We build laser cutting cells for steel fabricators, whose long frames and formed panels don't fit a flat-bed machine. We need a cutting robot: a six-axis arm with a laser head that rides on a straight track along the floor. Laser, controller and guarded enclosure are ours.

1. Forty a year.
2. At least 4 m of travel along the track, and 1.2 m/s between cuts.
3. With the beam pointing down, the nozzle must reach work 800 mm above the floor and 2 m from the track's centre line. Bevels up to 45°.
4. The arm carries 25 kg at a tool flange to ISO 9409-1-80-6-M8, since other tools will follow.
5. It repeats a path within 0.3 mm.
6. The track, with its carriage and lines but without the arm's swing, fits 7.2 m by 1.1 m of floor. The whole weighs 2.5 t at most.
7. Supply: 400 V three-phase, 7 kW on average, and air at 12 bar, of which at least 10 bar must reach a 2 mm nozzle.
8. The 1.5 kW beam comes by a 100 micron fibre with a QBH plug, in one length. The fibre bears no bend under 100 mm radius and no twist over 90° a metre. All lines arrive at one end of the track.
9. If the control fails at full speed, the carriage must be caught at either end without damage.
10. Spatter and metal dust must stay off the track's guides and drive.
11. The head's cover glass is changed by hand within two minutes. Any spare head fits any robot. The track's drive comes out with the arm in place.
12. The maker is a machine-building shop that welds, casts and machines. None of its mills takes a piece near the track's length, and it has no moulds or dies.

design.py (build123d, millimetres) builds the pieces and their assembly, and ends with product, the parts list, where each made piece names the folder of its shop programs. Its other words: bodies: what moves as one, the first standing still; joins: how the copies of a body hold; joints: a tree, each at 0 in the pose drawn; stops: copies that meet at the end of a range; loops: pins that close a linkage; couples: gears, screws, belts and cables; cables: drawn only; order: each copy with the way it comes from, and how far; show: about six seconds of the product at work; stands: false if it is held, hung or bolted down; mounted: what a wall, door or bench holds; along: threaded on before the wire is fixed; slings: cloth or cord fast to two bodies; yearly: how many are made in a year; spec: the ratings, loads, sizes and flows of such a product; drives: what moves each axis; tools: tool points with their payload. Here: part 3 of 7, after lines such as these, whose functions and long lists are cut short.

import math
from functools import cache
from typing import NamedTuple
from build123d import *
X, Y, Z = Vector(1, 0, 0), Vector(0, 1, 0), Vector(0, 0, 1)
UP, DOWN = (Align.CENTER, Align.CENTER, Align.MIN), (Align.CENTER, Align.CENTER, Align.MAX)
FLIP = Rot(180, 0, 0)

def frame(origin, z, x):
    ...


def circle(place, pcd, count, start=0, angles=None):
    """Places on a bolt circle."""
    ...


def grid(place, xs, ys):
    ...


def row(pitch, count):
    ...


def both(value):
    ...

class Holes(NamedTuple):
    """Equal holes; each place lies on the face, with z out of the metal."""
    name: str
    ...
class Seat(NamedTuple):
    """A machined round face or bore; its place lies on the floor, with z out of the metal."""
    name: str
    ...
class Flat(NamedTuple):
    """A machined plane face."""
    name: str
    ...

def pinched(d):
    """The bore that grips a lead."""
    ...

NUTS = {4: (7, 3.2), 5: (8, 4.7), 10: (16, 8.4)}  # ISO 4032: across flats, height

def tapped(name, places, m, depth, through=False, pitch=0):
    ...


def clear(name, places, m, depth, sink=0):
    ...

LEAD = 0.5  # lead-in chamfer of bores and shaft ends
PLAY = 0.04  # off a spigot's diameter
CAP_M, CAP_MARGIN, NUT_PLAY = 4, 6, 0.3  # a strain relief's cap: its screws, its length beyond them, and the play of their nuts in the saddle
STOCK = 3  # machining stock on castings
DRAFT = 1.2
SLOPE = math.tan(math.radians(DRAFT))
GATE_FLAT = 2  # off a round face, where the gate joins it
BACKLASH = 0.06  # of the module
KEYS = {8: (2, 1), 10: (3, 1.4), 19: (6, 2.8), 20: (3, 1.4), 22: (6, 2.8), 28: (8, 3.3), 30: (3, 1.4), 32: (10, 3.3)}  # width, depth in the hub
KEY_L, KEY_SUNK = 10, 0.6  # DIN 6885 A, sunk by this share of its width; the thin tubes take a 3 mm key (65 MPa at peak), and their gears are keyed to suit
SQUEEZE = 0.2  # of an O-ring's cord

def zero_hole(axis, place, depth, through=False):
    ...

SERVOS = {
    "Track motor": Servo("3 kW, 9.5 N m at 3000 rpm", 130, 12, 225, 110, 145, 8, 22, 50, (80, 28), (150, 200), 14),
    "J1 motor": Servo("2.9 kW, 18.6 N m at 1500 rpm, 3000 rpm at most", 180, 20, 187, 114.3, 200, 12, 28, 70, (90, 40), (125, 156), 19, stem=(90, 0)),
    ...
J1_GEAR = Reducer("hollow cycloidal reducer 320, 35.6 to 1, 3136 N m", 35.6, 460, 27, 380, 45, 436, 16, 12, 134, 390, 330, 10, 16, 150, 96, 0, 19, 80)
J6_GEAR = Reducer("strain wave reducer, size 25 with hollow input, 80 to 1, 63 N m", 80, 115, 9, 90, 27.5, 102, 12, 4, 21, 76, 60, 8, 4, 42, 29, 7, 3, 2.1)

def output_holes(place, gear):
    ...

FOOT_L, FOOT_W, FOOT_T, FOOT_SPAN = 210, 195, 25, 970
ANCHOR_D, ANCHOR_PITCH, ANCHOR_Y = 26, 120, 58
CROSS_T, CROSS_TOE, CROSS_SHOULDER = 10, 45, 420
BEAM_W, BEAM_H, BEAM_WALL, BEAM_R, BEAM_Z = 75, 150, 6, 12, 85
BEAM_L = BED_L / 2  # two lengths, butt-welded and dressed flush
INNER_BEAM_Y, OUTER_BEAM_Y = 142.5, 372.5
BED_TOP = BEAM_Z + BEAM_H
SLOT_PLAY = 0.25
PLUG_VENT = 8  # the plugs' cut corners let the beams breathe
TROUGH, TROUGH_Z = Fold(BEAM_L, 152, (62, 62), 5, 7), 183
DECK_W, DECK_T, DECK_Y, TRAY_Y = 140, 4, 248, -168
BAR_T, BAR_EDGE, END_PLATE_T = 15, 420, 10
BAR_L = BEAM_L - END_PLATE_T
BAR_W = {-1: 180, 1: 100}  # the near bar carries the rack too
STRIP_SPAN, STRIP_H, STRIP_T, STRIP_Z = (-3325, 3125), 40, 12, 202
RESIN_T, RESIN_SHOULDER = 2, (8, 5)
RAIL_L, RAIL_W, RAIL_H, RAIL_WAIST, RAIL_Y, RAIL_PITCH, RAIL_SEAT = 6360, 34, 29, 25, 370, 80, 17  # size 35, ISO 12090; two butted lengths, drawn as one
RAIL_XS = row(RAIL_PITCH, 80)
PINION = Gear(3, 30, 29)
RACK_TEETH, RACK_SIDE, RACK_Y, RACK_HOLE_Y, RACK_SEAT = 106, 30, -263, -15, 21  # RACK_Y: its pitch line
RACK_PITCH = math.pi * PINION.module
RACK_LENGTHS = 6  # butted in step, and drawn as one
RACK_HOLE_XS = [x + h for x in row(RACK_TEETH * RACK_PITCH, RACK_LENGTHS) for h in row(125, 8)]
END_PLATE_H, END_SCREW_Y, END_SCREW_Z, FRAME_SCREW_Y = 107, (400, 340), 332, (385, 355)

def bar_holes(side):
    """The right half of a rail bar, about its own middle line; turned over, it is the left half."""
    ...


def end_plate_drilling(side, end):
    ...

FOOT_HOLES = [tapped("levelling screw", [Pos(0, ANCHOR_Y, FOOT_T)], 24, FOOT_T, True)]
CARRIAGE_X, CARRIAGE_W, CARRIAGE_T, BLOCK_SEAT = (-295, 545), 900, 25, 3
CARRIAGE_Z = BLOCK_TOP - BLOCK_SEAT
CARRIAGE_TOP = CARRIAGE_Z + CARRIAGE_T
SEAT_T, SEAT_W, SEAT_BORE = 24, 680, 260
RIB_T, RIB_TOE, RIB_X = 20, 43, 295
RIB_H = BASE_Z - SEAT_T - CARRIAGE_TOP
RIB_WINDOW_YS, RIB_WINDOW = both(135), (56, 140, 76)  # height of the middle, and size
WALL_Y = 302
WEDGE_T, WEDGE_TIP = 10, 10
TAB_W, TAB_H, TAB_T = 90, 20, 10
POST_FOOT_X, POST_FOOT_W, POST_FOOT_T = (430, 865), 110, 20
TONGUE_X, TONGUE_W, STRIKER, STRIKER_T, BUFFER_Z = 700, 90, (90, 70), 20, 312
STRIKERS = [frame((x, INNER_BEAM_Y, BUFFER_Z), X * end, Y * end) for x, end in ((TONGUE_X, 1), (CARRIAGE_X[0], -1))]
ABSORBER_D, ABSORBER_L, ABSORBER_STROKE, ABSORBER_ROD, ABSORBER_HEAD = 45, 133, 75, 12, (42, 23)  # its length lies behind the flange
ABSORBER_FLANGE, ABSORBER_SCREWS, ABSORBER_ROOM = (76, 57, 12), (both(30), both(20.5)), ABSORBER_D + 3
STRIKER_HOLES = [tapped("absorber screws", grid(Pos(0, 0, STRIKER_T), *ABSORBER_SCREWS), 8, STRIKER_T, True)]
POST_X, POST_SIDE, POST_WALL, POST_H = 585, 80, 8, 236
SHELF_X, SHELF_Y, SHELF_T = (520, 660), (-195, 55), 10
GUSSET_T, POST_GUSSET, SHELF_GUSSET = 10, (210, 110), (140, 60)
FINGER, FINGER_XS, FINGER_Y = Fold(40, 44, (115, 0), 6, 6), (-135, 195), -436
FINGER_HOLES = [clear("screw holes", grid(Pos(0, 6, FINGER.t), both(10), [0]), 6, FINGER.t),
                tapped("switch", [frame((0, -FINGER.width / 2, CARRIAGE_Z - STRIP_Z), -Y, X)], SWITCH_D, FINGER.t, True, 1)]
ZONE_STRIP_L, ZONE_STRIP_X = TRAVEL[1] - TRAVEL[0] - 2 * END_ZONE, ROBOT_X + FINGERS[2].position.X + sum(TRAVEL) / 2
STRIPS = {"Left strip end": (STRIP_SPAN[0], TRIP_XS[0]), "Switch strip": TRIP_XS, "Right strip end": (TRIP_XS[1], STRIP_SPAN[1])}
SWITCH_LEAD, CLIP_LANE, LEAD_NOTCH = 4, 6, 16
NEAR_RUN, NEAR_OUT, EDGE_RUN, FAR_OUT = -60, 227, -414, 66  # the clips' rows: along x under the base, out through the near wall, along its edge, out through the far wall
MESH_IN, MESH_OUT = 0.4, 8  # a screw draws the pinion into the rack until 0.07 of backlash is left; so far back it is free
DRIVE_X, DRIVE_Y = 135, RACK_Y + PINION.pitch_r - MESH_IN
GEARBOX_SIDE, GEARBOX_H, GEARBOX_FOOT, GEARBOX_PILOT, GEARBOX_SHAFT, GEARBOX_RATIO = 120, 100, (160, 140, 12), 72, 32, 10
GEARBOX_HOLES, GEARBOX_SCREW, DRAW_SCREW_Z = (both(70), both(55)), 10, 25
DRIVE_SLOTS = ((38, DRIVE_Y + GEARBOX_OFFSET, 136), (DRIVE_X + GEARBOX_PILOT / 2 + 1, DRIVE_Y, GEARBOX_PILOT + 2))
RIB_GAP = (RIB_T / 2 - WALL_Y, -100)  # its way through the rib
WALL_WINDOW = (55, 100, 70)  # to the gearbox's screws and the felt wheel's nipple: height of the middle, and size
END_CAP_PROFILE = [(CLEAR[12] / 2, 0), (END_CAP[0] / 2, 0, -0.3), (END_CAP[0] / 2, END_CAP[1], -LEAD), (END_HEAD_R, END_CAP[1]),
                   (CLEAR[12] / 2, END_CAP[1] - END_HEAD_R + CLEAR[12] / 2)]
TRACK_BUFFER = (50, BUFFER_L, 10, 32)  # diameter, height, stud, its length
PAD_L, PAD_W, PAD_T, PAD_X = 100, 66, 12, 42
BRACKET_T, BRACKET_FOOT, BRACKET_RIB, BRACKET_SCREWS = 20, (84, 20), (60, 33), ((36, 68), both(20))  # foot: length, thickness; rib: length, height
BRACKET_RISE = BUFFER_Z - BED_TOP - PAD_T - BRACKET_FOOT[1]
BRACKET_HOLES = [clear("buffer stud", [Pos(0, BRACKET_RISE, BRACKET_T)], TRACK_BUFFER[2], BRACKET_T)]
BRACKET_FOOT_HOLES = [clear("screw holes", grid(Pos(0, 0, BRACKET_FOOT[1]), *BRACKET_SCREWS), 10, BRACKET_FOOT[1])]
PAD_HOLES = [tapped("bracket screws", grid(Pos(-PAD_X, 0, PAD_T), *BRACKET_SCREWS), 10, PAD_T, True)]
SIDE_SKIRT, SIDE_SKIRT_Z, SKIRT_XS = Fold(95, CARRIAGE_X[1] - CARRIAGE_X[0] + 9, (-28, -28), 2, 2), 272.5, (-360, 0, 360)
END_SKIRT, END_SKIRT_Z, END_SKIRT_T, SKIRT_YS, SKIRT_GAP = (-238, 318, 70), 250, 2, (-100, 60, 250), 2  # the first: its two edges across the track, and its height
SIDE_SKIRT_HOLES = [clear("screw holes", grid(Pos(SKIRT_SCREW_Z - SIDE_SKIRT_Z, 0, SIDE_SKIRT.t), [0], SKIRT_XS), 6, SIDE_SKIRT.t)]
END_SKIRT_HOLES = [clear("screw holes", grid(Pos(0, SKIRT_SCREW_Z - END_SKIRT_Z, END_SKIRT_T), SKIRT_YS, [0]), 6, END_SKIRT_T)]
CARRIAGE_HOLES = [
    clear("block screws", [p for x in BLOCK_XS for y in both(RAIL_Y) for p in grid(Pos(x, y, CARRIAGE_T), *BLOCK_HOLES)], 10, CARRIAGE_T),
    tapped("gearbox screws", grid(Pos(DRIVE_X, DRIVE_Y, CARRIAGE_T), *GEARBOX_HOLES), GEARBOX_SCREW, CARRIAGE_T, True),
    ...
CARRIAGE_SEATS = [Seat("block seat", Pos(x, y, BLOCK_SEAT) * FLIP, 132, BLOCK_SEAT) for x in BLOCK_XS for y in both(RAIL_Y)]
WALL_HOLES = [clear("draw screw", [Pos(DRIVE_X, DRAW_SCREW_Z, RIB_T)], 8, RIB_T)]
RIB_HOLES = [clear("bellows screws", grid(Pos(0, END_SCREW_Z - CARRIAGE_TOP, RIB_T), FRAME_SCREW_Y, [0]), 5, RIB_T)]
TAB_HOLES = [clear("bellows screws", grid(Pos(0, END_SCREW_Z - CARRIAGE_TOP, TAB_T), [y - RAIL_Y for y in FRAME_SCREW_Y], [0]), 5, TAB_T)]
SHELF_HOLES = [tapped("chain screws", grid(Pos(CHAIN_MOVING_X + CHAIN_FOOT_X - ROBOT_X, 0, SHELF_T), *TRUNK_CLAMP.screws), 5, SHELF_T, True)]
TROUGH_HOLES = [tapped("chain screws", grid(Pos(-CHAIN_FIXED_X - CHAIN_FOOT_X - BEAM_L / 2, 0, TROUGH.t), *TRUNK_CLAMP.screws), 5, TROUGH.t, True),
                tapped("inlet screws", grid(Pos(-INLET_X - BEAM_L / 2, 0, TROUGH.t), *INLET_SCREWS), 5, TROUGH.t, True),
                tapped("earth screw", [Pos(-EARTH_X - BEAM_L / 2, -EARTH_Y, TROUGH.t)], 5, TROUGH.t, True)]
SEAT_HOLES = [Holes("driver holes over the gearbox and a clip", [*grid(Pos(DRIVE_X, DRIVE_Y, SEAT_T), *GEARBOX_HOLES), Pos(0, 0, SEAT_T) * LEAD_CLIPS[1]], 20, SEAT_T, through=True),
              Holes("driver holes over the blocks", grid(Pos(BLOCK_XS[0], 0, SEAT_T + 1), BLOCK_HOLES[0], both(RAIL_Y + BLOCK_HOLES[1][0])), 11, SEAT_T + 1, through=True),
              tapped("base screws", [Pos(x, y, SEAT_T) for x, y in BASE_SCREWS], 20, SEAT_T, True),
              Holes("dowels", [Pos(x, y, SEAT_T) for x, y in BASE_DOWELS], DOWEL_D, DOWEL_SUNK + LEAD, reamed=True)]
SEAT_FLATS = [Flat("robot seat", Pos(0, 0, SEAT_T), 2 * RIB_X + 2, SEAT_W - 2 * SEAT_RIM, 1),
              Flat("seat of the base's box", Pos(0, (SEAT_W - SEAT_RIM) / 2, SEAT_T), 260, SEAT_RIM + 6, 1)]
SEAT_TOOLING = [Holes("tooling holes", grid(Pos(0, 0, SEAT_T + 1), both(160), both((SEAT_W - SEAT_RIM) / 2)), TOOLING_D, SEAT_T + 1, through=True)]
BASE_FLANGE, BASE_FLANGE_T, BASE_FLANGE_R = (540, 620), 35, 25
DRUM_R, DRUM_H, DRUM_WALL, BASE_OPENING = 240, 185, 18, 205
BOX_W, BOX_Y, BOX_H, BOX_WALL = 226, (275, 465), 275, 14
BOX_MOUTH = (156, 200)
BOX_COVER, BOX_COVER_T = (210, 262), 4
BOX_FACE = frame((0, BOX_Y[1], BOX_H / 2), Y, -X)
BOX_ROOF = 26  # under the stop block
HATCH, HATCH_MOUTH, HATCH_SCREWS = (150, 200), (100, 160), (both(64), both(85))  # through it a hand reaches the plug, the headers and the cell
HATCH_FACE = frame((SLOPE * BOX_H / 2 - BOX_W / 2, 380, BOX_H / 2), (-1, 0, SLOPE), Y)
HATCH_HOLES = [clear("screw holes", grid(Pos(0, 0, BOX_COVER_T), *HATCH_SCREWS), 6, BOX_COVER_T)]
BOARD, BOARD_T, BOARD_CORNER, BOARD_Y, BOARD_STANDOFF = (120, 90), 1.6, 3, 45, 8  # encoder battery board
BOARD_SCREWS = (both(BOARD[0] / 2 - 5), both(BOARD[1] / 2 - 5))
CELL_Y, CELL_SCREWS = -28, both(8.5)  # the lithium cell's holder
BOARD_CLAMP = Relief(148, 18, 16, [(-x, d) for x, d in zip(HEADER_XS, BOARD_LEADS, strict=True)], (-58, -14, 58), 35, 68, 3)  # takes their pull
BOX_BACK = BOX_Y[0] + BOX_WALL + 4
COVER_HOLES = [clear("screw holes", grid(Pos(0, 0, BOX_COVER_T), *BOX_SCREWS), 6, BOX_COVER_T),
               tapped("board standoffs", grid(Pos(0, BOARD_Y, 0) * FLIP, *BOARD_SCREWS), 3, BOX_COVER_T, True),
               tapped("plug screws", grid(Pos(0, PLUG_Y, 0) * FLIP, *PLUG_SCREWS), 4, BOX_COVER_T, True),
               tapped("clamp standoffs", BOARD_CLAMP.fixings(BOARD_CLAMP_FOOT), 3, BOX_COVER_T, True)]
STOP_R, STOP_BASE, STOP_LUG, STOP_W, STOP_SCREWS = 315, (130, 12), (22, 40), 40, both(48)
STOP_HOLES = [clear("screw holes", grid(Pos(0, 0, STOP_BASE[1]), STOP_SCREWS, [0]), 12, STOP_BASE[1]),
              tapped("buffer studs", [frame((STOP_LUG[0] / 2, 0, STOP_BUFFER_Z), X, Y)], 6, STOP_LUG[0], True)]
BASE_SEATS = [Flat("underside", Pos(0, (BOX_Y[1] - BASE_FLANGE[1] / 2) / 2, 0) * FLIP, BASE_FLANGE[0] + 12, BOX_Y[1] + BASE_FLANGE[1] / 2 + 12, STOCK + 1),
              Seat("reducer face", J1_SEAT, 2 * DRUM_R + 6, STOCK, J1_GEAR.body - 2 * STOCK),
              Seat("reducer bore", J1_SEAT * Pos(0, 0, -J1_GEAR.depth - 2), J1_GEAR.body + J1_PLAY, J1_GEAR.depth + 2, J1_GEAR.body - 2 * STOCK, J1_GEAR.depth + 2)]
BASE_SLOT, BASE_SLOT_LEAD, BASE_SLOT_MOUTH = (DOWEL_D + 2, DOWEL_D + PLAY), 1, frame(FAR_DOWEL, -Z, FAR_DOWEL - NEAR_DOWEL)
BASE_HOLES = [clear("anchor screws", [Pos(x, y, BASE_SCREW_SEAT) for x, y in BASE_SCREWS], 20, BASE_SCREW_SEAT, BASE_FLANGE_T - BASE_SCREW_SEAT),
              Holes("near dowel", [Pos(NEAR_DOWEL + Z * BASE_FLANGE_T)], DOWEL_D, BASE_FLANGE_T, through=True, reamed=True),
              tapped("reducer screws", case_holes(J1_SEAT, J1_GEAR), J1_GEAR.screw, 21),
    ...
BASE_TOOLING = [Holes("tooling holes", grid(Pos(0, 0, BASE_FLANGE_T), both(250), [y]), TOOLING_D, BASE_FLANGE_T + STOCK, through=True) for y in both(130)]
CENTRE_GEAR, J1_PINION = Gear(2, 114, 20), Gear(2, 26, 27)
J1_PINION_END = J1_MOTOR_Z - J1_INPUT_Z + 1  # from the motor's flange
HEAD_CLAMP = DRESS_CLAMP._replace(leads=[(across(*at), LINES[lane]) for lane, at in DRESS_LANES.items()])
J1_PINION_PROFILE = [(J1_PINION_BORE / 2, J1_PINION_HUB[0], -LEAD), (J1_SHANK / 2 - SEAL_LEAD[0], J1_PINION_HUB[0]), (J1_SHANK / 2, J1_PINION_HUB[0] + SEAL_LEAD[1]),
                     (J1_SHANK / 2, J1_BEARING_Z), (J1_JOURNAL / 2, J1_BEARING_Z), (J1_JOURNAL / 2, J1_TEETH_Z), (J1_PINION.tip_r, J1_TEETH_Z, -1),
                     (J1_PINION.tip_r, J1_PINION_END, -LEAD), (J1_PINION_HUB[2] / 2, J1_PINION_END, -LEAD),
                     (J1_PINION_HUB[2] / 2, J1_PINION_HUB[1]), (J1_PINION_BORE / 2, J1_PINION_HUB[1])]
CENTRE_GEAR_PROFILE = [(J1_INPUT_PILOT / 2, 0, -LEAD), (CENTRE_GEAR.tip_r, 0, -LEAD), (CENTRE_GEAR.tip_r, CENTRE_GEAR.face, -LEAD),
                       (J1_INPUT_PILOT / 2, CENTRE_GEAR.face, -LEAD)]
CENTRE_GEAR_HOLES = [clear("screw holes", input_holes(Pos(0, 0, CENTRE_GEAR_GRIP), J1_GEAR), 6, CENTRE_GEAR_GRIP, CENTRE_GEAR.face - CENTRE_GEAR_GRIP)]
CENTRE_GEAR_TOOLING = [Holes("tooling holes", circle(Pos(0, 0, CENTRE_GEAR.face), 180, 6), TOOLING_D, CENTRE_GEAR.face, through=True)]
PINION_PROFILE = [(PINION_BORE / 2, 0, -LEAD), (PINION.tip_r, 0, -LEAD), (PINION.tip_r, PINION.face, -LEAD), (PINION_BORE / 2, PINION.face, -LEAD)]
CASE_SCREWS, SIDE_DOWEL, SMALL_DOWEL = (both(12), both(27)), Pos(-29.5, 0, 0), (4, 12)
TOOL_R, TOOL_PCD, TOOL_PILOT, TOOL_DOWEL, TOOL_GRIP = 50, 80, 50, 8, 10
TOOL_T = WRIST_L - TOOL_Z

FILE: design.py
TOOL_PROFILE = [(J6_GEAR.out_d / 2, -2, -LEAD), (TOOL_R, -2, -1), (TOOL_R, TOOL_T, -1), (TOOL_PILOT / 2, TOOL_T, -LEAD),
                (TOOL_PILOT / 2, TOOL_T - 6), (0, TOOL_T - 6), (0, 2), (20, 2), (20, 0), (J6_GEAR.out_d / 2, 0)]
TOOL_HOLES = [clear("reducer screws", output_holes(Pos(0, 0, TOOL_GRIP), J6_GEAR), 4, TOOL_GRIP, TOOL_T - TOOL_GRIP),
              tapped("tool screws", circle(Pos(0, 0, TOOL_T), TOOL_PCD, 6, 30), 8, TOOL_T + 2, True),
              Holes("dowel", [Pos(TOOL_PCD / 2, 0, TOOL_T)], TOOL_DOWEL, 9, reamed=True),
              zero_hole("J6", frame((-TOOL_R, 0, 8), -X, Y), 8)]

# ---------------------------------------------------------------- Cutting head, z forward from the tool flange
HEAD_R, HEAD_Y, HEAD_BOX_TOP, HEAD_BOX_L, HEAD_STEP_L, HEAD_WALL, HEAD_BACK = 36, (-88, 90), 143, 80, 66, 6, 10
HEAD_H, HEAD_MID = HEAD_Y[1] - HEAD_Y[0], sum(HEAD_Y) / 2
MOUNT_T, MOUNT_PLATE_T, MOUNT_GRIP = 20, 8, 9.5
MOUNT_DISC_T = MOUNT_T - MOUNT_PLATE_T
MOUNT_SCREWS, MOUNT_DOWELS, HEAD_DOWEL = (both(24), both(62)), ([0], both(72)), (6, 16)  # the closed head is screwed on from behind, over two dowels
MOUNT_PROFILE = [(0, -5), (TOOL_PILOT / 2 - PLAY / 2, -5, -LEAD), (TOOL_PILOT / 2 - PLAY / 2, 0), (TOOL_R, 0, -LEAD), (TOOL_R, MOUNT_DISC_T), (0, MOUNT_DISC_T)]

MOUNT_HOLES = [clear("flange screws", circle(Pos(0, 0, MOUNT_GRIP), TOOL_PCD, 6, 30), 8, MOUNT_GRIP, MOUNT_T - MOUNT_GRIP),
               clear("head screws", grid(Pos(0, 0, MOUNT_T), *MOUNT_SCREWS), 6, MOUNT_PLATE_T),
               Holes("head dowels", grid(Pos(0, 0, MOUNT_T), *MOUNT_DOWELS), HEAD_DOWEL[0], MOUNT_PLATE_T, through=True, reamed=True),
               Holes("dowel", [Pos(TOOL_PCD / 2, 0, 0) * FLIP], TOOL_DOWEL, 8.5, reamed=True)]
BEAM_Z_HEAD = 102  # the beam, from the head's back
HEAD_POCKET = (2 * (HEAD_R - HEAD_WALL), HEAD_H - 2 * HEAD_WALL, 10)  # width, height, corner radius
TONGUE_L, HEAD_SCREW_YS, SIDE_GRIP = 14, row(36, 4), 3
SENSOR, SENSOR_Y, SENSOR_HEADER_Y, PROBE_HEADER = (48, 60), 48, 24, (8, -25)  # height sensor board
SENSOR_SCREWS = (both(SENSOR[0] / 2 - 4), both(SENSOR[1] / 2 - 4))
PORT_XS, PORT_Z, GLAND_Y, GLAND_Z = both(14), 44, 14, 36
PURGE_PORT, PURGE_PLUG = frame((HEAD_R, 32, 42), X, Y), (6, 5)
UPPER_DOWEL, LOWER_DOWEL = grid(FLIP, *MOUNT_DOWELS)  # the lower one locates the head; the upper one only clocks it, in a slot along their line
DOWEL_SLOT = (HEAD_DOWEL[0] + 2, HEAD_DOWEL[0] + PLAY)  # length, and width to +-0.02
DOWEL_SLOT_MOUTH = UPPER_DOWEL * Rot(0, 0, 90)
HEAD_CLAMP_PLACE = frame((-HEAD_R, 114, 28), -X, Z)  # it keeps the retractor's pull off the fibre's loop, the gas fitting and the gland
HEAD_BOX_HOLES = [tapped("mount screws", grid(FLIP, *MOUNT_SCREWS), 6, HEAD_BACK, True),
                  tapped("board standoffs", grid(Pos(0, SENSOR_Y, 0) * FLIP, *SENSOR_SCREWS), 3, HEAD_BACK, True),
                  clear("side screws", [frame((s * (HEAD_POCKET[0] / 2 + SIDE_GRIP), HEAD_MID + y, HEAD_BOX_L - TONGUE_L / 2), X * s, Y)
                                        for s in both(1) for y in HEAD_SCREW_YS], 3, SIDE_GRIP, HEAD_WALL - SIDE_GRIP),
                  tapped("spare ports", [frame((x, HEAD_BOX_TOP, PORT_Z), Y, X) for x in PORT_XS], 12, 10, False, 1.5),
                  tapped("gland", [frame((-HEAD_R, GLAND_Y, GLAND_Z), -X, Y)], 12, HEAD_WALL, True, 1.5),
                  Holes("lower dowel", [LOWER_DOWEL], HEAD_DOWEL[0], HEAD_BACK, through=True, reamed=True),
                  tapped("purge port", [PURGE_PORT], PURGE_PLUG[0], HEAD_WALL, True),
                  tapped("clamp screws", grid(HEAD_CLAMP_PLACE, *HEAD_CLAMP.screws), HEAD_CLAMP.m, 11)]
BEAM = frame((0, HEAD_Y[0], BEAM_Z_HEAD), Y, X)  # up the beam from the head's underside; y toward the flange

# The collimator's flat face lies 98 from the fibre's end, and the focusing lens's 147 from the nozzle's tip, where the focus then falls
LENS_D, LENS_T, GLASS_T, APERTURE, COLLIMATOR_Z, FOCUS_Z = 28, 5, 4, 24, 90, -21
CELL_D, CELL_L, CELL_SEAT, CELL_GROOVE, LENS_RING = 34, 20, 4, (28, 14, 4.04), (29, 3)  # groove: diameter, middle, width; ring: thread, length
GROOVE_ZS = [CELL_GROOVE[1] + z for z in both(CELL_GROOVE[2] / 2)]
CELL_R, CELL_THREAD_L = (CELL_D - PLAY) / 2, CELL_SEAT + 1
CELL_PROFILE = [(LENS_RING[0] / 2, 0), (CELL_R, 0, -LEAD), (CELL_R, GROOVE_ZS[0]), *[(CELL_GROOVE[0] / 2, z) for z in GROOVE_ZS], (CELL_R, GROOVE_ZS[1]),
                (CELL_R, CELL_L, -LEAD), (APERTURE / 2, CELL_L), (APERTURE / 2, CELL_SEAT + LENS_T), (LENS_D / 2, CELL_SEAT + LENS_T),
                (LENS_D / 2, CELL_THREAD_L), (LENS_RING[0] / 2, CELL_THREAD_L)]
UPPER_CELL, LOWER_CELL = Pos(0, 0, COLLIMATOR_Z + CELL_SEAT) * FLIP, Pos(0, 0, FOCUS_Z - CELL_SEAT)
# A pin on the focus dial slides the collimator 3 either way, which moves the focus 6.4, a third of that from tick to tick; a screw and washer lock the dial
DIAL_THROW, DIAL_STEM, DIAL_HEAD, DIAL_L, DIAL_RECESS, DIAL_SLOT, DIAL_PROUD = 3, 14, (18, 3), 15, (34, 3.5), (12, 2, 1.5), 0.2
DIAL_FACE = frame((DIAL_RECESS[1] - HEAD_R, 0, COLLIMATOR_Z + CELL_SEAT - CELL_GROOVE[1]), -X, -Y)
DIAL, DIAL_LOCK, PIN_OUT = DIAL_FACE * Pos(0, 0, DIAL_PROUD), Pos(-12, 0, 0), 3.5
DIAL_PROFILE = [(0, -DIAL_L), ((DIAL_STEM - PLAY) / 2, -DIAL_L, -0.3), ((DIAL_STEM - PLAY) / 2, -DIAL_HEAD[1]), (DIAL_HEAD[0] / 2 - 0.1, -DIAL_HEAD[1]),
                (DIAL_HEAD[0] / 2 - 0.1, 0, -0.2), (0, 0)]
DIAL_HOLES = [Holes("pin", [Pos(DIAL_THROW, 0, -DIAL_L) * FLIP], SMALL_DOWEL[0], SMALL_DOWEL[1] - PIN_OUT + LEAD, reamed=True)]
LOCK_WASHER = (4.3, 9, 0.8)  # ISO 7089
O_RINGS = {"Gas ring": (7, 1.5), "Cone ring": (APERTURE, 2)}  # bore, cord
RING_ROOMS = {name: (bore + 2 * cord, cord * (1 - SQUEEZE)) for name, (bore, cord) in O_RINGS.items()}  # diameter, depth
HOLDER_R, HOLDER_H, CONE_FLANGE, CONE_R, CONE_L = 32, 40, (34, 9), (24, 12), 102
NOZZLE_PCD, NOZZLE_ANGLES = 57, (30, 150, 210, 330)
# Two ways pass the drawer: on -x for the gas, on +x for the nozzle's sensing lead, which is potted in the cone
WAY_X, WAY_Z, GAS_WAY_D, LEAD_WAY_D = 25, 20, 5, 3
# At 8.2 g/s the hose, of bore 8, loses 0.35 bar and the fitting and ways 0.2: of 12 bar at the inlet the nozzle gets 11.4
GAS_PORT, GAS_THREAD, GAS_BORES = frame((-HEAD_R, 12, WAY_Z), -X, Y), (10, 7), (6.5, 8)  # thread: diameter, length; bores of the fitting and the hose
GAS_ELBOW = (15, 26, 17, 14)  # height of its socket's axis; the socket's reach, diameter and depth
GAS_FITTING = GAS_PORT * Rot(0, 0, -80)  # its socket is swivelled up toward the head's clamp
QBH_FLANGE, QBH_D, QBH_L, QBH_PCD, FIBRE_PLUG = (48, 7), 34, 62, 41, (24, 104)
TONGUE_Y, CELL_BORE_L = BEAM_Z_HEAD - HEAD_BOX_L, COLLIMATOR_Z + CELL_SEAT + DIAL_THROW + 1
GAS_SLANT = Vector(0, GAS_PORT.position.Y, WAY_Z)
GAS_WAY = [Holes("gas way", [frame((-WAY_X, 0, 0), -GAS_SLANT, X) * Pos(0, 0, 2)], GAS_WAY_D, GAS_SLANT.length + 2, through=True)]
HEAD_SEATS = [Seat("cell bore", Pos(0, 0, CELL_BORE_L) * FLIP, CELL_D, CELL_BORE_L, 0, CELL_BORE_L),
              Seat("dial recess", DIAL_FACE, *DIAL_RECESS), Seat("dial seat", DIAL * Pos(0, 0, -DIAL_HEAD[1]), DIAL_HEAD[0], DIAL_HEAD[1] - DIAL_PROUD)]
HEAD_HOLES = [Holes("beam passage", [Pos(0, 0, HEAD_H)], APERTURE, HEAD_H - COLLIMATOR_Z, through=True),
              tapped("nozzle screws", circle(FLIP, NOZZLE_PCD, 0, angles=NOZZLE_ANGLES), 4, 9),
              tapped("socket screws", circle(Pos(0, 0, HEAD_H), QBH_PCD, 4, 45), 3, 8),
              tapped("side screws", [frame((s * (HEAD_POCKET[0] / 2 - 0.1), TONGUE_Y + TONGUE_L / 2, HEAD_H / 2 + y), X * s, Y)
                                     for s in both(1) for y in HEAD_SCREW_YS], 3, 8),
              Holes("lead way", [Pos(WAY_X, 0, 0) * FLIP], LEAD_WAY_D, WAY_Z + 3),
              Holes("lead port", [frame((WAY_X, TONGUE_Y + TONGUE_L, WAY_Z), Y, X)], 4.2, TONGUE_Y + TONGUE_L + 2),
              Holes("dial bore", [DIAL * Pos(0, 0, -DIAL_HEAD[1])], DIAL_STEM, DIAL_L, through=True, reamed=True),
              tapped("lock screw", [DIAL_FACE * DIAL_LOCK], 4, 9),
              Holes("focus ticks", circle(DIAL_FACE, 22, 0, angles=[math.degrees(math.asin(k / DIAL_THROW)) for k in row(1, 2 * DIAL_THROW + 1)]), 1.5, 0.3),
              tapped("gas fitting", [GAS_PORT], GAS_THREAD[0], HEAD_R - WAY_X, pitch=1)]
HOLDER_BORE, HOLDER_FLOOR = CELL_D + 2, FOCUS_Z - CELL_SEAT
CENTRING_SCREW = (4, 16)  # four bear in the lower cell's groove: they hold it down, and shift it 1 either way to centre the beam in the nozzle
CENTRING = [Rot(0, 0, 45 + 90 * k) * frame((HOLDER_R, 0, HOLDER_FLOOR + CELL_GROOVE[1]), X, Y) for k in range(4)]
# The cover glass lies in a drawer, which pulls out at the back after one screw
DRAWER_SLOT, DRAWER_L, DRAWER_PLAY, DRAWER_FRONT, DRAWER_FRONT_T, DRAWER_SCREW = (38, 9), 40, 0.2, (0, 5.5, 40, 24), 5, 12.5
DRAWER_Y, DRAWER_TOP = 24, -28
DRAWER_MOUTH = frame((0, DRAWER_Y, DRAWER_TOP - DRAWER_SLOT[1] / 2), Y, -X)
# A spring-loaded PTFE ring snaps into a groove under the glass: it holds the glass in the drawer, and seals on it and on the slot's floor.
# It slides in over a 30 degree lead-in at the slot's mouth and a 22 degree ramp round the beam
GLASS_RING_H, GLASS_RING_LIP, GLASS_RING_BARB, GLASS_RING_WALL = 3, (25, 0.15), 0.45, 0.6  # fitted height; each lip's diameter and spring
RING_GROOVE, SLOT_LEAD, THROAT, THROAT_RAMP = (29.2, 0.2, 1.5), (0.8, 30), 22, 0.4  # groove: diameter, its start under the glass, width; lead-in: width, angle
SLOT_FLOOR = DRAWER_TOP - DRAWER_SLOT[1]
GLASS_Z, GLASS_SEAT_H = SLOT_FLOOR + GLASS_RING_H, GLASS_T + GLASS_RING_H - DRAWER_PLAY
DRAWER_SEATS = [Seat("glass seat", Pos(0, 0, GLASS_Z + GLASS_T) * FLIP, LENS_D, GLASS_SEAT_H, mouth=GLASS_SEAT_H)]
DRAWER_GROOVE = Seat("ring groove", Pos(0, 0, GLASS_Z - RING_GROOVE[1]) * FLIP, RING_GROOVE[0], RING_GROOVE[2], LENS_D)
DRAWER_HOLES = [clear("screw hole", [DRAWER_MOUTH * Pos(0, DRAWER_SCREW, DRAWER_FRONT_T)], 4, DRAWER_FRONT_T),
                Holes("beam passage", [DRAWER_SEATS[0].place], APERTURE, DRAWER_TOP - GLASS_Z - GLASS_T, through=True)]
HOLDER_PROFILE = [(THROAT / 2, -HOLDER_H), (HOLDER_R, -HOLDER_H, -LEAD), (HOLDER_R, 0, -LEAD), (HOLDER_BORE / 2, 0, -0.3),
                  (HOLDER_BORE / 2, HOLDER_FLOOR), (APERTURE / 2, HOLDER_FLOOR), (APERTURE / 2, SLOT_FLOOR), (THROAT / 2, SLOT_FLOOR - THROAT_RAMP)]
HOLDER_FLAT = Flat("drawer's seat", DRAWER_MOUTH * Pos(0, DRAWER_FRONT[1], 0), DRAWER_FRONT[2] + 4, DRAWER_FRONT[3] + 2, HOLDER_R - DRAWER_Y)
HOLDER_HOLES = [clear("screw holes", circle(Pos(), NOZZLE_PCD, 0, angles=NOZZLE_ANGLES), 4, HOLDER_H),
                Holes("gas way", [end * Pos(-WAY_X, 0, -RING_ROOMS["Gas ring"][1]) for end in (Pos(), Pos(0, 0, -HOLDER_H) * FLIP)], GAS_WAY_D, HOLDER_H / 2, sink=RING_ROOMS["Gas ring"]),
                Holes("lead way", [Pos(WAY_X, 0, 0), Pos(WAY_X, 0, -HOLDER_H) * FLIP], LEAD_WAY_D, HOLDER_H / 2 + 1),
                tapped("drawer screw", [DRAWER_MOUTH * Pos(0, DRAWER_SCREW, 0)], 4, DRAWER_Y - HOLDER_BORE / 2 + LEAD, True),
                tapped("centring screws", CENTRING, CENTRING_SCREW[0], HOLDER_R - HOLDER_BORE / 2 + LEAD, True)]
CERAMIC_M, CERAMIC_L, CERAMIC_DEPTH, NOZZLE_M, NOZZLE_L = 16, 10, 12, 10, 16  # both threads have a pitch of 1
CONE_TAPER, ORIFICE, NOZZLE_BORE, NOZZLE_RELIEF = 60, 2, (6, 8), (8.4, 2)
CONE_RING_D, CONE_RING_H = RING_ROOMS["Cone ring"]
CONE_PROFILE = [(CERAMIC_M / 2, -CONE_L), (CONE_R[1], -CONE_L, -LEAD), (CONE_R[0], -CONE_FLANGE[1] - 12),
                (CONE_R[0], -CONE_FLANGE[1]), (CONE_FLANGE[0], -CONE_FLANGE[1], -1), (CONE_FLANGE[0], 0, -LEAD),
                (CONE_RING_D / 2, 0), (CONE_RING_D / 2, -CONE_RING_H), (APERTURE / 2, -CONE_RING_H), (CERAMIC_M / 2 - 0.5, -CONE_TAPER),
                (CERAMIC_M / 2 - 0.5, CERAMIC_DEPTH - CONE_L), (CERAMIC_M / 2, CERAMIC_DEPTH - CONE_L)]
CONE_HOLES = [clear("screw holes", circle(Pos(), NOZZLE_PCD, 0, angles=NOZZLE_ANGLES), 4, CONE_FLANGE[1]),
              *[Holes(name, [frame((side * WAY_X, 0, 0), (side, 0, 1), Y) * Pos(0, 0, 3)], d, 26, through=True)
                for name, side, d in (("gas way", -1, GAS_WAY_D), ("lead way", 1, LEAD_WAY_D))]]
NOZZLE_PROFILE = [(ORIFICE / 2, -NOZZLE_L), (2, -NOZZLE_L), (7.5, -4), (7.5, 0), (NOZZLE_RELIEF[0] / 2, 0),
                  (NOZZLE_RELIEF[0] / 2, NOZZLE_RELIEF[1]), (NOZZLE_M / 2, NOZZLE_RELIEF[1]),
                  (NOZZLE_M / 2, 7, -LEAD), (NOZZLE_BORE[0] / 2, 7), (NOZZLE_BORE[0] / 2, -NOZZLE_BORE[1]), (ORIFICE / 2, -NOZZLE_BORE[1] - 1.2)]


# ================================================================ Features that many pieces share
def outline(points):
    """A face through (x, y) corners; a third number rounds the corner or, if negative, chamfers it."""
    ends = []
    for before, (x, y, *size), after in zip(points[-1:] + points[:-1], points, points[1:] + points[:1]):
        corner = Vector(x, y)
        a, b = (Vector(*before[:2]) - corner).normalized(), (Vector(*after[:2]) - corner).normalized()
        half = math.radians(a.get_angle(b)) / 2
        if not size:
            ends.append((corner, None, corner))
        elif size[0] < 0:
            ends.append((corner - a * size[0], None, corner - b * size[0]))
        else:
            run = size[0] / math.tan(half)
            ends.append((corner + a * run, corner + (a + b).normalized() * size[0] * (1 / math.sin(half) - 1), corner + b * run))
    edges = []
    for (start, middle, end), following in zip(ends, ends[1:] + ends[:1]):
        if start != end:
            edges.append(Edge.make_line(start, end) if middle is None else Edge.make_three_point_arc(start, middle, end))
        if (following[0] - end).length > 1e-6:
            edges.append(Edge.make_line(end, following[0]))
    face = Face(Wire(edges))
    return face if face.normal_at().Z > 0 else -face


def spun(profile, place=Pos()):
    """A solid of revolution about z, from (radius, z) corners."""
    return place * Solid.revolve(Plane.XZ * outline(profile), 360, Axis.Z)


def drafted(face, span, parting):
    """A cast prism along x from an outline in (y, z), with draft both ways from the parting."""
    face = Plane.YZ.offset(parting) * face
    halves = [Solid.extrude_taper(face if end > parting else -face, X * (end - parting), DRAFT) for end in span if end != parting]
    return halves[0].fuse(*halves[1:]) if len(halves) > 1 else halves[0]


def cast_section(span, parting, low, high, radii):
    """A rounded section that is widest at the parting; its corner radii count from the lower one on the +x side."""
    near, far = SLOPE * (span[1] - parting), SLOPE * (parting - span[0])
    return outline([(parting, low), (span[1], low + near, radii[0]), (span[1], high - near, radii[1]), (parting, high),
                    (span[0], high - far, radii[2]), (span[0], low + far, radii[3])])


def cast_disc(radius, z0, z1, place=Pos()):
    """A disc that is parted on y = 0: its faces have draft, and lie at these heights where it is thinnest."""
    rise = SLOPE * radius
    roof = Plane.YZ.offset(-2 * radius) * outline([(-2 * radius, z0 + rise), (0, z0 - rise), (2 * radius, z0 + rise),
                                                   (2 * radius, z1 - rise), (0, z1 + rise), (-2 * radius, z1 - rise)])
    return place * (Solid.extrude(roof, X * 4 * radius) & Pos(0, 0, z0 - 2 * rise) * Solid.make_cylinder(radius, z1 - z0 + 4 * rise))


def gate_flat(parting, radius):
    """What is left off the bottom of a round casting, with the draft of its rim."""
    ends = [(parting + run, GATE_FLAT - radius + SLOPE * abs(run)) for run in (-100, 0, 100)]
    extrude(Plane.XZ * outline([*ends, (parting + 100, -radius - 1), (parting - 100, -radius - 1)]), radius / 2, both=True, mode=Mode.SUBTRACT)


def slab(x, y, length, width, radius):
    return outline([(x + sx * length / 2, y + sy * width / 2, radius) for sx, sy in ((-1, -1), (1, -1), (1, 1), (-1, 1))])


def machine(seats):
    for seat in seats:
        with Locations(seat.place):
            if isinstance(seat, Flat):
                Box(seat.length, seat.width, seat.height, align=UP, mode=Mode.SUBTRACT)
                continue
            r = seat.d / 2
            wall = [(r, seat.mouth - LEAD), (r + LEAD, seat.mouth), (r, seat.mouth)] if seat.mouth else [(r, seat.height)]
            add(spun([(0, 0), (r, 0), *wall, (0, wall[-1][1])]), mode=Mode.SUBTRACT)


def drill(sets):
    """Threads are drawn at their major diameter, with the tapping drill's run-out below."""
    for holes in sets:
        r, core = holes.d / 2, (holes.d - holes.pitch) / 2
        foot = [(0, -holes.drilled), (core, -holes.drilled), (core, -holes.depth)] if holes.drilled > holes.depth else [(0, -holes.depth)]
        top = [(holes.sink[0] / 2, 0), (holes.sink[0] / 2, holes.sink[1]), (0, holes.sink[1])] if holes.sink else [(0, 0)]
        with Locations(*holes.places):
            add(spun([*foot, (r, -holes.depth), (r, 0), *top]), mode=Mode.SUBTRACT)


def keyway_reach(bore):
    return bore / 2 + KEYS[bore][1]


def broach(bore, z0, z1):
    with Locations((keyway_reach(bore) / 2, 0, z0)):
        Box(keyway_reach(bore), KEYS[bore][0], z1 - z0, align=UP, mode=Mode.SUBTRACT)


def key_place(d, z):
    return frame((d / 2 - KEY_SUNK * KEYS[d][0], 0, z), X, Z)


def flank(gear, steps):
    """(radius, half the tooth's angle) up a 20 degree involute."""
    base, root = gear.pitch_r * math.cos(math.radians(20)), gear.pitch_r - 1.25 * gear.module
    involute = lambda r: math.tan(a := math.acos(min(base / r, 1))) - a
    half = gear.module * (math.pi / 2 - BACKLASH) / (2 * gear.pitch_r) + involute(gear.pitch_r)
    low = max(base, root)
    return [(r, half - involute(r)) for r in [root] * (root < low) + [low + (gear.tip_r - low) * k / steps for k in range(steps + 1)]]


def hob(gear, z):
    """Cuts the gaps of a spur gear that has a tooth on x."""
    side = [(r, math.pi / gear.teeth - a) for r, a in flank(gear, 4)]
    left, right = [[Vector(r * math.cos(a), s * r * math.sin(a)) for r, a in side] for s in (1, -1)]
    edges = [Edge.make_line(left[0], right[0])]
    for points in (left, right):
        edges += [Edge.make_line(*points[:2])] * (len(points) > 5) + [Edge.make_spline(points[-5:]), Edge.make_line(points[-1], points[-1] + X)]
    gap = Solid.extrude(Face(Wire([*edges, Edge.make_line(left[-1] + X, right[-1] + X)])), Z * gear.face)
    with Locations((0, 0, z)), PolarLocations(0, gear.teeth, 180 / gear.teeth):
        add(gap, mode=Mode.SUBTRACT)


def plate(face, thickness, holes=()):
    with BuildPart() as piece:
        extrude(face, thickness, dir=Z)
        drill(holes)
    return piece.part


def turned(profile, holes=(), keys=()):
    with BuildPart() as piece:
        add(spun(profile))
        drill(holes)
        for d, z in keys:
            with BuildSketch(Plane(key_place(d, z))):
                SlotOverall(KEY_L, KEYS[d][0])
            extrude(amount=KEYS[d][0], mode=Mode.SUBTRACT)
    return piece.part


def folded(fold, holes=()):
    """Its base lies on z = 0 and is as wide as the fold over its legs."""
    half, t, r = fold.width / 2, fold.t, fold.radius
    sides = []
    for s, leg in zip((-1, 1), fold.legs):
        if leg > 0:
            sides.append([(s * half, 0, r + t), (s * half, leg), (s * (half - t), leg), (s * (half - t), t, r)])
        elif leg < 0:
            sides.append([(s * (half - t), 0, r), (s * (half - t), t + leg), (s * half, t + leg), (s * half, t, r + t)])
        else:
            sides.append([(s * half, 0), (s * half, t)])
    with BuildPart() as piece:
        extrude(Plane.YZ * outline(sides[1] + sides[0][::-1]), fold.length / 2, both=True)
        for s, end in [(s, end) for s in both(1) for end in both(1) if fold.flare]:
            tip, x = fold.legs[0], end * fold.length / 2
            extrude(Plane.XZ.offset(s * (half - t / 2)) * outline([(x, r + t), (x + end * fold.flare, tip), (x, tip)]), t / 2, both=True)
        drill(holes)
    return piece.part


def spur_gear(profile, gear, z, bore=0, holes=()):
    with BuildPart() as piece:
        add(spun(profile))
        hob(gear, z)
        if bore:
            broach(bore, min(p[1] for p in profile), max(p[1] for p in profile))
        drill(holes)
    return piece.part


def relief_half(relief, span, side):
    """The cap (1) or the saddle (-1) of a strain relief over this span of x; its bores are bell-mouthed."""
    with BuildPart() as half:
        with Locations((sum(span) / 2, side * relief.height / 2, 0)):
            Box(span[1] - span[0], relief.height, relief.t, align=UP)
        fillet(half.edges().filter_by(Axis.Z).group_by(Axis.Y)[-(side > 0)], 2)
        for x, d in relief.leads:
            r = pinched(d) / 2
            add(spun([(0, 0), (r + LEAD, 0), (r, 2 * LEAD), (r, relief.t - 2 * LEAD), (r + LEAD, relief.t), (0, relief.t)], Pos(x, 0, 0)), mode=Mode.SUBTRACT)
        drill([relief.cap_holes])
    return half.part


def relief_saddle(relief):
    with BuildPart() as saddle:
        add(relief_half(relief, both(relief.length / 2), -1))
        with BuildSketch(*map(Plane, relief.nuts)):
            RegularPolygon((NUTS[CAP_M][0] + NUT_PLAY) / 2, 6, major_radius=False)
        extrude(amount=relief.height, mode=Mode.SUBTRACT)
        drill([relief.holes])
    return saddle.part


def relief_cap(relief):
    return relief_half(relief, (relief.cap_xs[0] - CAP_MARGIN, relief.cap_xs[-1] + CAP_MARGIN), 1)


# ================================================================ Bed
def make_foot_plate():
    with BuildSketch() as blank:
        Rectangle(FOOT_L, FOOT_W)
        with Locations((0, ANCHOR_Y)), GridLocations(ANCHOR_PITCH, 1, 2, 1):
            Circle(ANCHOR_D / 2, mode=Mode.SUBTRACT)
    return plate(blank.sketch, FOOT_T, FOOT_HOLES)


def make_cross_plate():
    """It stands on two feet, carries the four beams and is notched for the trough."""
    half = [(FOOT_SPAN / 2, FOOT_T), (FOOT_SPAN / 2, CROSS_TOE), (CROSS_SHOULDER, BEAM_Z)]
    inner, outer, gap = INNER_BEAM_Y, OUTER_BEAM_Y, BEAM_W / 2 + SLOT_PLAY
    half += [(outer - gap, BEAM_Z), (outer - gap, BED_TOP), (inner + gap, BED_TOP), (inner + gap, BEAM_Z), (inner - gap, BEAM_Z), (inner - gap, BED_TOP)]
    half += [(TROUGH.width / 2 + SLOT_PLAY, BED_TOP), (TROUGH.width / 2 + SLOT_PLAY, TROUGH_Z, TROUGH.radius + TROUGH.t)]
    return plate(outline(half + [(-y, *rest) for y, *rest in half[::-1]]), CROSS_T)


def make_beam():
    with BuildPart() as beam:
        with BuildSketch(Plane.YZ):
            RectangleRounded(BEAM_W, BEAM_H, BEAM_R)
            RectangleRounded(BEAM_W - 2 * BEAM_WALL, BEAM_H - 2 * BEAM_WALL, BEAM_R - BEAM_WALL, mode=Mode.SUBTRACT)
        extrude(amount=BEAM_L / 2, both=True)
    return beam.part


def make_beam_plug():
    return plate(slab(0, 0, BEAM_W - 2 * BEAM_WALL - 0.2, BEAM_H - 2 * BEAM_WALL - 0.2, -PLUG_VENT), CROSS_T)


def rail_bar(side):
    with BuildPart() as bar:
        Box(BAR_L, BAR_W[side], BAR_T, align=(Align.MIN, Align.CENTER, Align.CENTER))
        drill(bar_holes(side))
    return bar.part


def make_rack_bar():
    return rail_bar(-1)


def make_rail_bar():
    return rail_bar(1)


def strip(length):
    with BuildPart() as bar:
        Box(length, STRIP_H, STRIP_T, align=UP)
    return bar.part


def strip_length(name):
    return STRIPS[name][1] - STRIPS[name][0]


def make_switch_strip():
    return strip(strip_length("Switch strip"))


def make_left_strip_end():
    return strip(strip_length("Left strip end"))


def make_right_strip_end():
    return strip(strip_length("Right strip end"))


def make_zone_strip():
    return strip(ZONE_STRIP_L)


def resin_seat(length, span, shoulders, screws):
    """What sets under a rail or the rack, which lies on z = 0 across this span; it has a shoulder on these sides."""
    width, height = RESIN_SHOULDER
    with BuildPart() as seat:
        with Locations((0, sum(span) / 2, 0)):
            Box(length, span[1] - span[0], RESIN_T, align=DOWN)
        with Locations([(0, span[side > 0] + side * width / 2, -RESIN_T) for side in shoulders]):
            Box(length, width, RESIN_T + height, align=UP)
        drill([clear("screw holes", screws, 8, RESIN_T)])
    return seat.part


def make_rail_seat():
    return resin_seat(RAIL_L, both(RAIL_W / 2), both(1), grid(Pos(), RAIL_XS, [0]))


def make_rack_seat():
    span = (PINION.module - RACK_SIDE, -2 * PINION.module)
    return resin_seat(RACK_LENGTHS * RACK_TEETH * RACK_PITCH, span, [-1], grid(Pos(), RACK_HOLE_XS, [RACK_HOLE_Y]))


def make_trough():
    return folded(TROUGH, TROUGH_HOLES)


def make_deck():
    with BuildPart() as deck:
        Box(BEAM_L, DECK_W, DECK_T, align=UP)
    return deck.part


def end_plate(side, end):
    with BuildSketch() as blank:
        Rectangle(BAR_W[side], END_PLATE_H, align=(Align.CENTER, Align.MIN))
    return plate(blank.sketch, END_PLATE_T, end_plate_drilling(side, end))


def make_wide_end_plate():
    """Turned over, it serves the other end."""
    return end_plate(-1, 1)


def make_narrow_end_plate():
    return end_plate(1, 1)


def make_stop_pad():
    return plate(slab(0, 0, PAD_L, PAD_W, 5), PAD_T, PAD_HOLES)


def make_buffer_bracket():
    """The upright, whose round head backs the whole buffer."""
    with BuildSketch() as blank:
        Rectangle(TRACK_BUFFER[0], BRACKET_RISE, align=(Align.CENTER, Align.MIN))
        with Locations((0, BRACKET_RISE)):
            Circle(TRACK_BUFFER[0] / 2)
    return plate(blank.sketch, BRACKET_T, BRACKET_HOLES)


def make_bracket_foot():
    length, thickness = BRACKET_FOOT
    return plate(slab(length / 2, 0, length, PAD_W, 5), thickness, BRACKET_FOOT_HOLES)


def make_bracket_rib():
    return gusset(*BRACKET_RIB)


# ================================================================ Carriage
def make_carriage_plate():
    with BuildPart() as deck:
        with BuildSketch():
            with Locations((sum(CARRIAGE_X) / 2, 0)):
                Rectangle(CARRIAGE_X[1] - CARRIAGE_X[0], CARRIAGE_W)
            add(slab(TONGUE_X - TONGUE_W * 2, INNER_BEAM_Y, TONGUE_W * 4, TONGUE_W, 5))
            for end, y, width in DRIVE_SLOTS:
                with Locations((CARRIAGE_X[0], y + MESH_OUT / 2)):
                    RectangleRounded(2 * (end - CARRIAGE_X[0]), width + MESH_OUT, 3, mode=Mode.SUBTRACT)
            with Locations([(striker.position.X, INNER_BEAM_Y) for striker in STRIKERS]):
                RectangleRounded(2 * (ABSORBER_L - STRIKER_T + 4), ABSORBER_ROOM, 3, mode=Mode.SUBTRACT)
        extrude(amount=CARRIAGE_T)
        machine(CARRIAGE_SEATS)
        drill(CARRIAGE_HOLES)
    return deck.part


def rib_outline(start):
    """From this distance off the track's middle to the carriage's edge."""
    return [(start, 0), (CARRIAGE_W / 2, 0), (CARRIAGE_W / 2, RIB_TOE), (SEAT_W / 2, RIB_H), (start, RIB_H)]


def make_bellows_rib():
    with BuildSketch() as blank:
        add(outline(rib_outline(RIB_GAP[1])))
        with Locations((INNER_BEAM_Y, BUFFER_Z - CARRIAGE_TOP)):
            Circle(ABSORBER_ROOM / 2, mode=Mode.SUBTRACT)
    return plate(blank.sketch, RIB_T, RIB_HOLES)


def make_bellows_gusset():
    return plate(outline(rib_outline(-RIB_GAP[0])), RIB_T, RIB_HOLES)

def make_window_rib():
    half = rib_outline(0)[1:-1]
    return plate(outline(half + [(-y, z) for y, z in half[::-1]]) - [slab(y, *RIB_WINDOW, 10) for y in RIB_WINDOW_YS], RIB_T)


def make_pedestal_gusset():
    with BuildSketch() as blank:
        add(outline(rib_outline(WALL_Y + RIB_T / 2)))
        with Locations((CLIP_LANE - EDGE_RUN, 0)):
            Circle(LEAD_NOTCH / 2, mode=Mode.SUBTRACT)
    return plate(blank.sketch, RIB_T)


def make_pedestal_wall():
    with BuildSketch() as blank:
        Rectangle(2 * (RIB_X - RIB_T), RIB_H, align=(Align.CENTER, Align.MIN))
        add([slab(DRIVE_X + x, *WALL_WINDOW, 15) for x in GEARBOX_HOLES[0]], mode=Mode.SUBTRACT)
    return plate(blank.sketch, RIB_T, WALL_HOLES)


def make_edge_wedge():
    length = CARRIAGE_X[1] - RIB_X
    return plate(outline([(0, 0), (length, 0), (length, WEDGE_TIP), (0, RIB_TOE)]), WEDGE_T)


def make_bellows_tab():
    with BuildSketch() as blank:
        Rectangle(TAB_W, TAB_H, align=(Align.CENTER, Align.MIN))
    return plate(blank.sketch, TAB_T, TAB_HOLES)


def make_side_skirt():
    return folded(SIDE_SKIRT, SIDE_SKIRT_HOLES)


def end_skirt(over):
    """It is notched for what lies over this height: the striker on the left, the tongue on the right."""
    (near, far, top), sill = END_SKIRT, over - SKIRT_GAP - END_SKIRT_Z
    low, high = (INNER_BEAM_Y + side * (STRIKER[0] / 2 + SKIRT_GAP) for side in both(1))
    return plate(outline([(near, 0), (far, 0), (far, top), (high, top), (high, sill), (low, sill), (low, top), (near, top)]), END_SKIRT_T, END_SKIRT_HOLES)


def make_left_skirt():
    return end_skirt(BUFFER_Z - STRIKER[1] / 2)


def make_right_skirt():
    return end_skirt(CARRIAGE_Z)


def make_striker():
    with BuildSketch() as blank:
        RectangleRounded(*STRIKER, 5)
        Circle(ABSORBER_D / 2 + LEAD, mode=Mode.SUBTRACT)
    return plate(blank.sketch, STRIKER_T, STRIKER_HOLES)


def make_post_foot():
    return plate(slab(sum(POST_FOOT_X) / 2, 0, POST_FOOT_X[1] - POST_FOOT_X[0], POST_FOOT_W, 5), POST_FOOT_T)


def make_post():
    with BuildPart() as post:
        with BuildSketch():
            RectangleRounded(POST_SIDE, POST_SIDE, 2 * POST_WALL)
            RectangleRounded(POST_SIDE - 2 * POST_WALL, POST_SIDE - 2 * POST_WALL, POST_WALL, mode=Mode.SUBTRACT)
        extrude(amount=POST_H)
    return post.part


def gusset(length, height):
    return plate(outline([(0, 0), (length, 0), (length, 8), (8, height), (0, height)]), GUSSET_T)


def make_post_gusset():
    return gusset(*POST_GUSSET)


def make_shelf_gusset():
    return gusset(*SHELF_GUSSET)


def make_chain_shelf():
    with BuildSketch() as blank:
        add(slab(sum(SHELF_X) / 2, sum(SHELF_Y) / 2, SHELF_X[1] - SHELF_X[0], SHELF_Y[1] - SHELF_Y[0], 5))
        with Locations((POST_X, -INNER_BEAM_Y)):  # vent of the post
            Circle(SHELF_T / 2 + 1, mode=Mode.SUBTRACT)
    return plate(blank.sketch, SHELF_T, SHELF_HOLES)


def make_robot_plate():
    with BuildSketch() as blank:
        RectangleRounded(2 * RIB_X, SEAT_W, 3)
        Circle(SEAT_BORE / 2, mode=Mode.SUBTRACT)
    with BuildPart() as seat:
        extrude(blank.sketch, SEAT_T + SEAT_FLATS[0].height)
        machine(SEAT_FLATS)
        drill(SEAT_HOLES + SEAT_TOOLING)
    return seat.part


def make_switch_bracket():
    return folded(FINGER, FINGER_HOLES)


def make_track_pinion():
    return spur_gear(PINION_PROFILE, PINION, 0, GEARBOX_SHAFT)


def make_pinion_cap():
    return turned(END_CAP_PROFILE)


# ================================================================ Base
@cache
def base_body():
    """The outside as cast, parted at the underside."""
    depth, foot = BOX_Y[1] - BOX_Y[0], DRUM_R + SLOPE * (DRUM_H - BASE_FLANGE_T)
    with BuildPart() as body:
        with BuildSketch() as plan:
            RectangleRounded(*BASE_FLANGE, BASE_FLANGE_R)
        extrude(amount=BASE_FLANGE_T, taper=DRAFT)
        extrude(plan.sketch, -STOCK)
        add(spun([(0, 1), (foot + 12, 1), (foot + 12, BASE_FLANGE_T), (foot, BASE_FLANGE_T, 10), (DRUM_R, DRUM_H + STOCK), (0, DRUM_H + STOCK)]))
        box = slab(0, BOX_Y[0] + depth, BOX_W, 2 * depth, 14)
        extrude(box, BOX_H, taper=DRAFT)
        extrude(box, -STOCK)
        extrude(slab(0, DRUM_R - 10, BOX_W - 20, 160, 14), DRUM_H - 8, taper=DRAFT)
        split(bisect_by=Plane.XZ.offset(-BOX_Y[1]), keep=Keep.TOP)
    return body.part


@cache
def base_room():
    """The core: the drum, the box and the tunnel between them."""
    bore, inside, rim, height = J1_GEAR.body / 2 - STOCK, DRUM_R - DRUM_WALL, DRUM_H - J1_GEAR.depth, BOX_H - BOX_WALL - BOX_ROOF
    with BuildPart() as room:
        add(spun([(0, -STOCK), (BASE_OPENING, -STOCK), (BASE_OPENING, 22, 6), (inside, 38, 10), (inside, rim - 30, 10),
                  (bore, rim, 4), (bore, DRUM_H + STOCK), (0, DRUM_H + STOCK)]))
        extrude(Plane.XZ * slab(0, 90, 150, 110, 20), -BOX_Y[0] - 40)
        extrude(Plane.XZ.offset(-BOX_BACK) * slab(0, BOX_WALL + height / 2, BOX_W - 2 * BOX_WALL - 10, height, 12), BOX_BACK + 22 - BOX_Y[1])
        extrude(Plane(BOX_FACE) * slab(0, 0, *BOX_MOUTH, 12), -30)
        extrude(Plane(HATCH_FACE) * slab(0, 0, *HATCH_MOUTH, 12), -30)
    return room.part


def make_base():
    with BuildPart() as base:
        add(base_body())
        add(base_room(), mode=Mode.SUBTRACT)
        machine(BASE_SEATS)
        drill(BASE_HOLES + BASE_TOOLING)
        with BuildSketch(Plane(BASE_SLOT_MOUTH)):
            SlotOverall(*BASE_SLOT)
        extrude(amount=-BASE_FLANGE_T, mode=Mode.SUBTRACT)
        chamfer(base.edges(Select.LAST).group_by(Axis.Z)[0], BASE_SLOT_LEAD)
    return base.part


def make_box_cover():
    return plate(slab(0, 0, *BOX_COVER, 8), BOX_COVER_T, COVER_HOLES)


def make_hatch():
    return plate(slab(0, 0, *HATCH, 8), BOX_COVER_T, HATCH_HOLES)


def make_battery_board():
    places = grid(Pos(0, 0, BOARD_T), *BOARD_SCREWS) + grid(Pos(0, CELL_Y, BOARD_T), CELL_SCREWS, [0])
    return plate(slab(0, 0, *BOARD, BOARD_CORNER), BOARD_T, [Holes("screw holes", places, 3.2, BOARD_T, through=True)])


def make_board_clamp():
    return relief_saddle(BOARD_CLAMP)


def make_board_cap():
    return relief_cap(BOARD_CLAMP)


def stop_block_outline():
    (length, foot), (lug, height) = STOP_BASE, STOP_LUG
    half = [(length / 2, 0), (length / 2, foot), (lug / 2, foot, 2), (lug / 2, height)]
    return half + [(-x, *rest) for x, *rest in half[::-1]]


def make_stop_block():
    with BuildPart() as block:
        extrude(Plane.XZ * outline(stop_block_outline()), STOP_W / 2, both=True)
        drill(STOP_HOLES)
    return block.part


def make_centre_gear():
    return spur_gear(CENTRE_GEAR_PROFILE, CENTRE_GEAR, 0, holes=CENTRE_GEAR_HOLES + CENTRE_GEAR_TOOLING)


def make_j1_pinion():
    return spur_gear(J1_PINION_PROFILE, J1_PINION, J1_PINION_END - J1_PINION.face, SERVOS["J1 motor"].shaft)
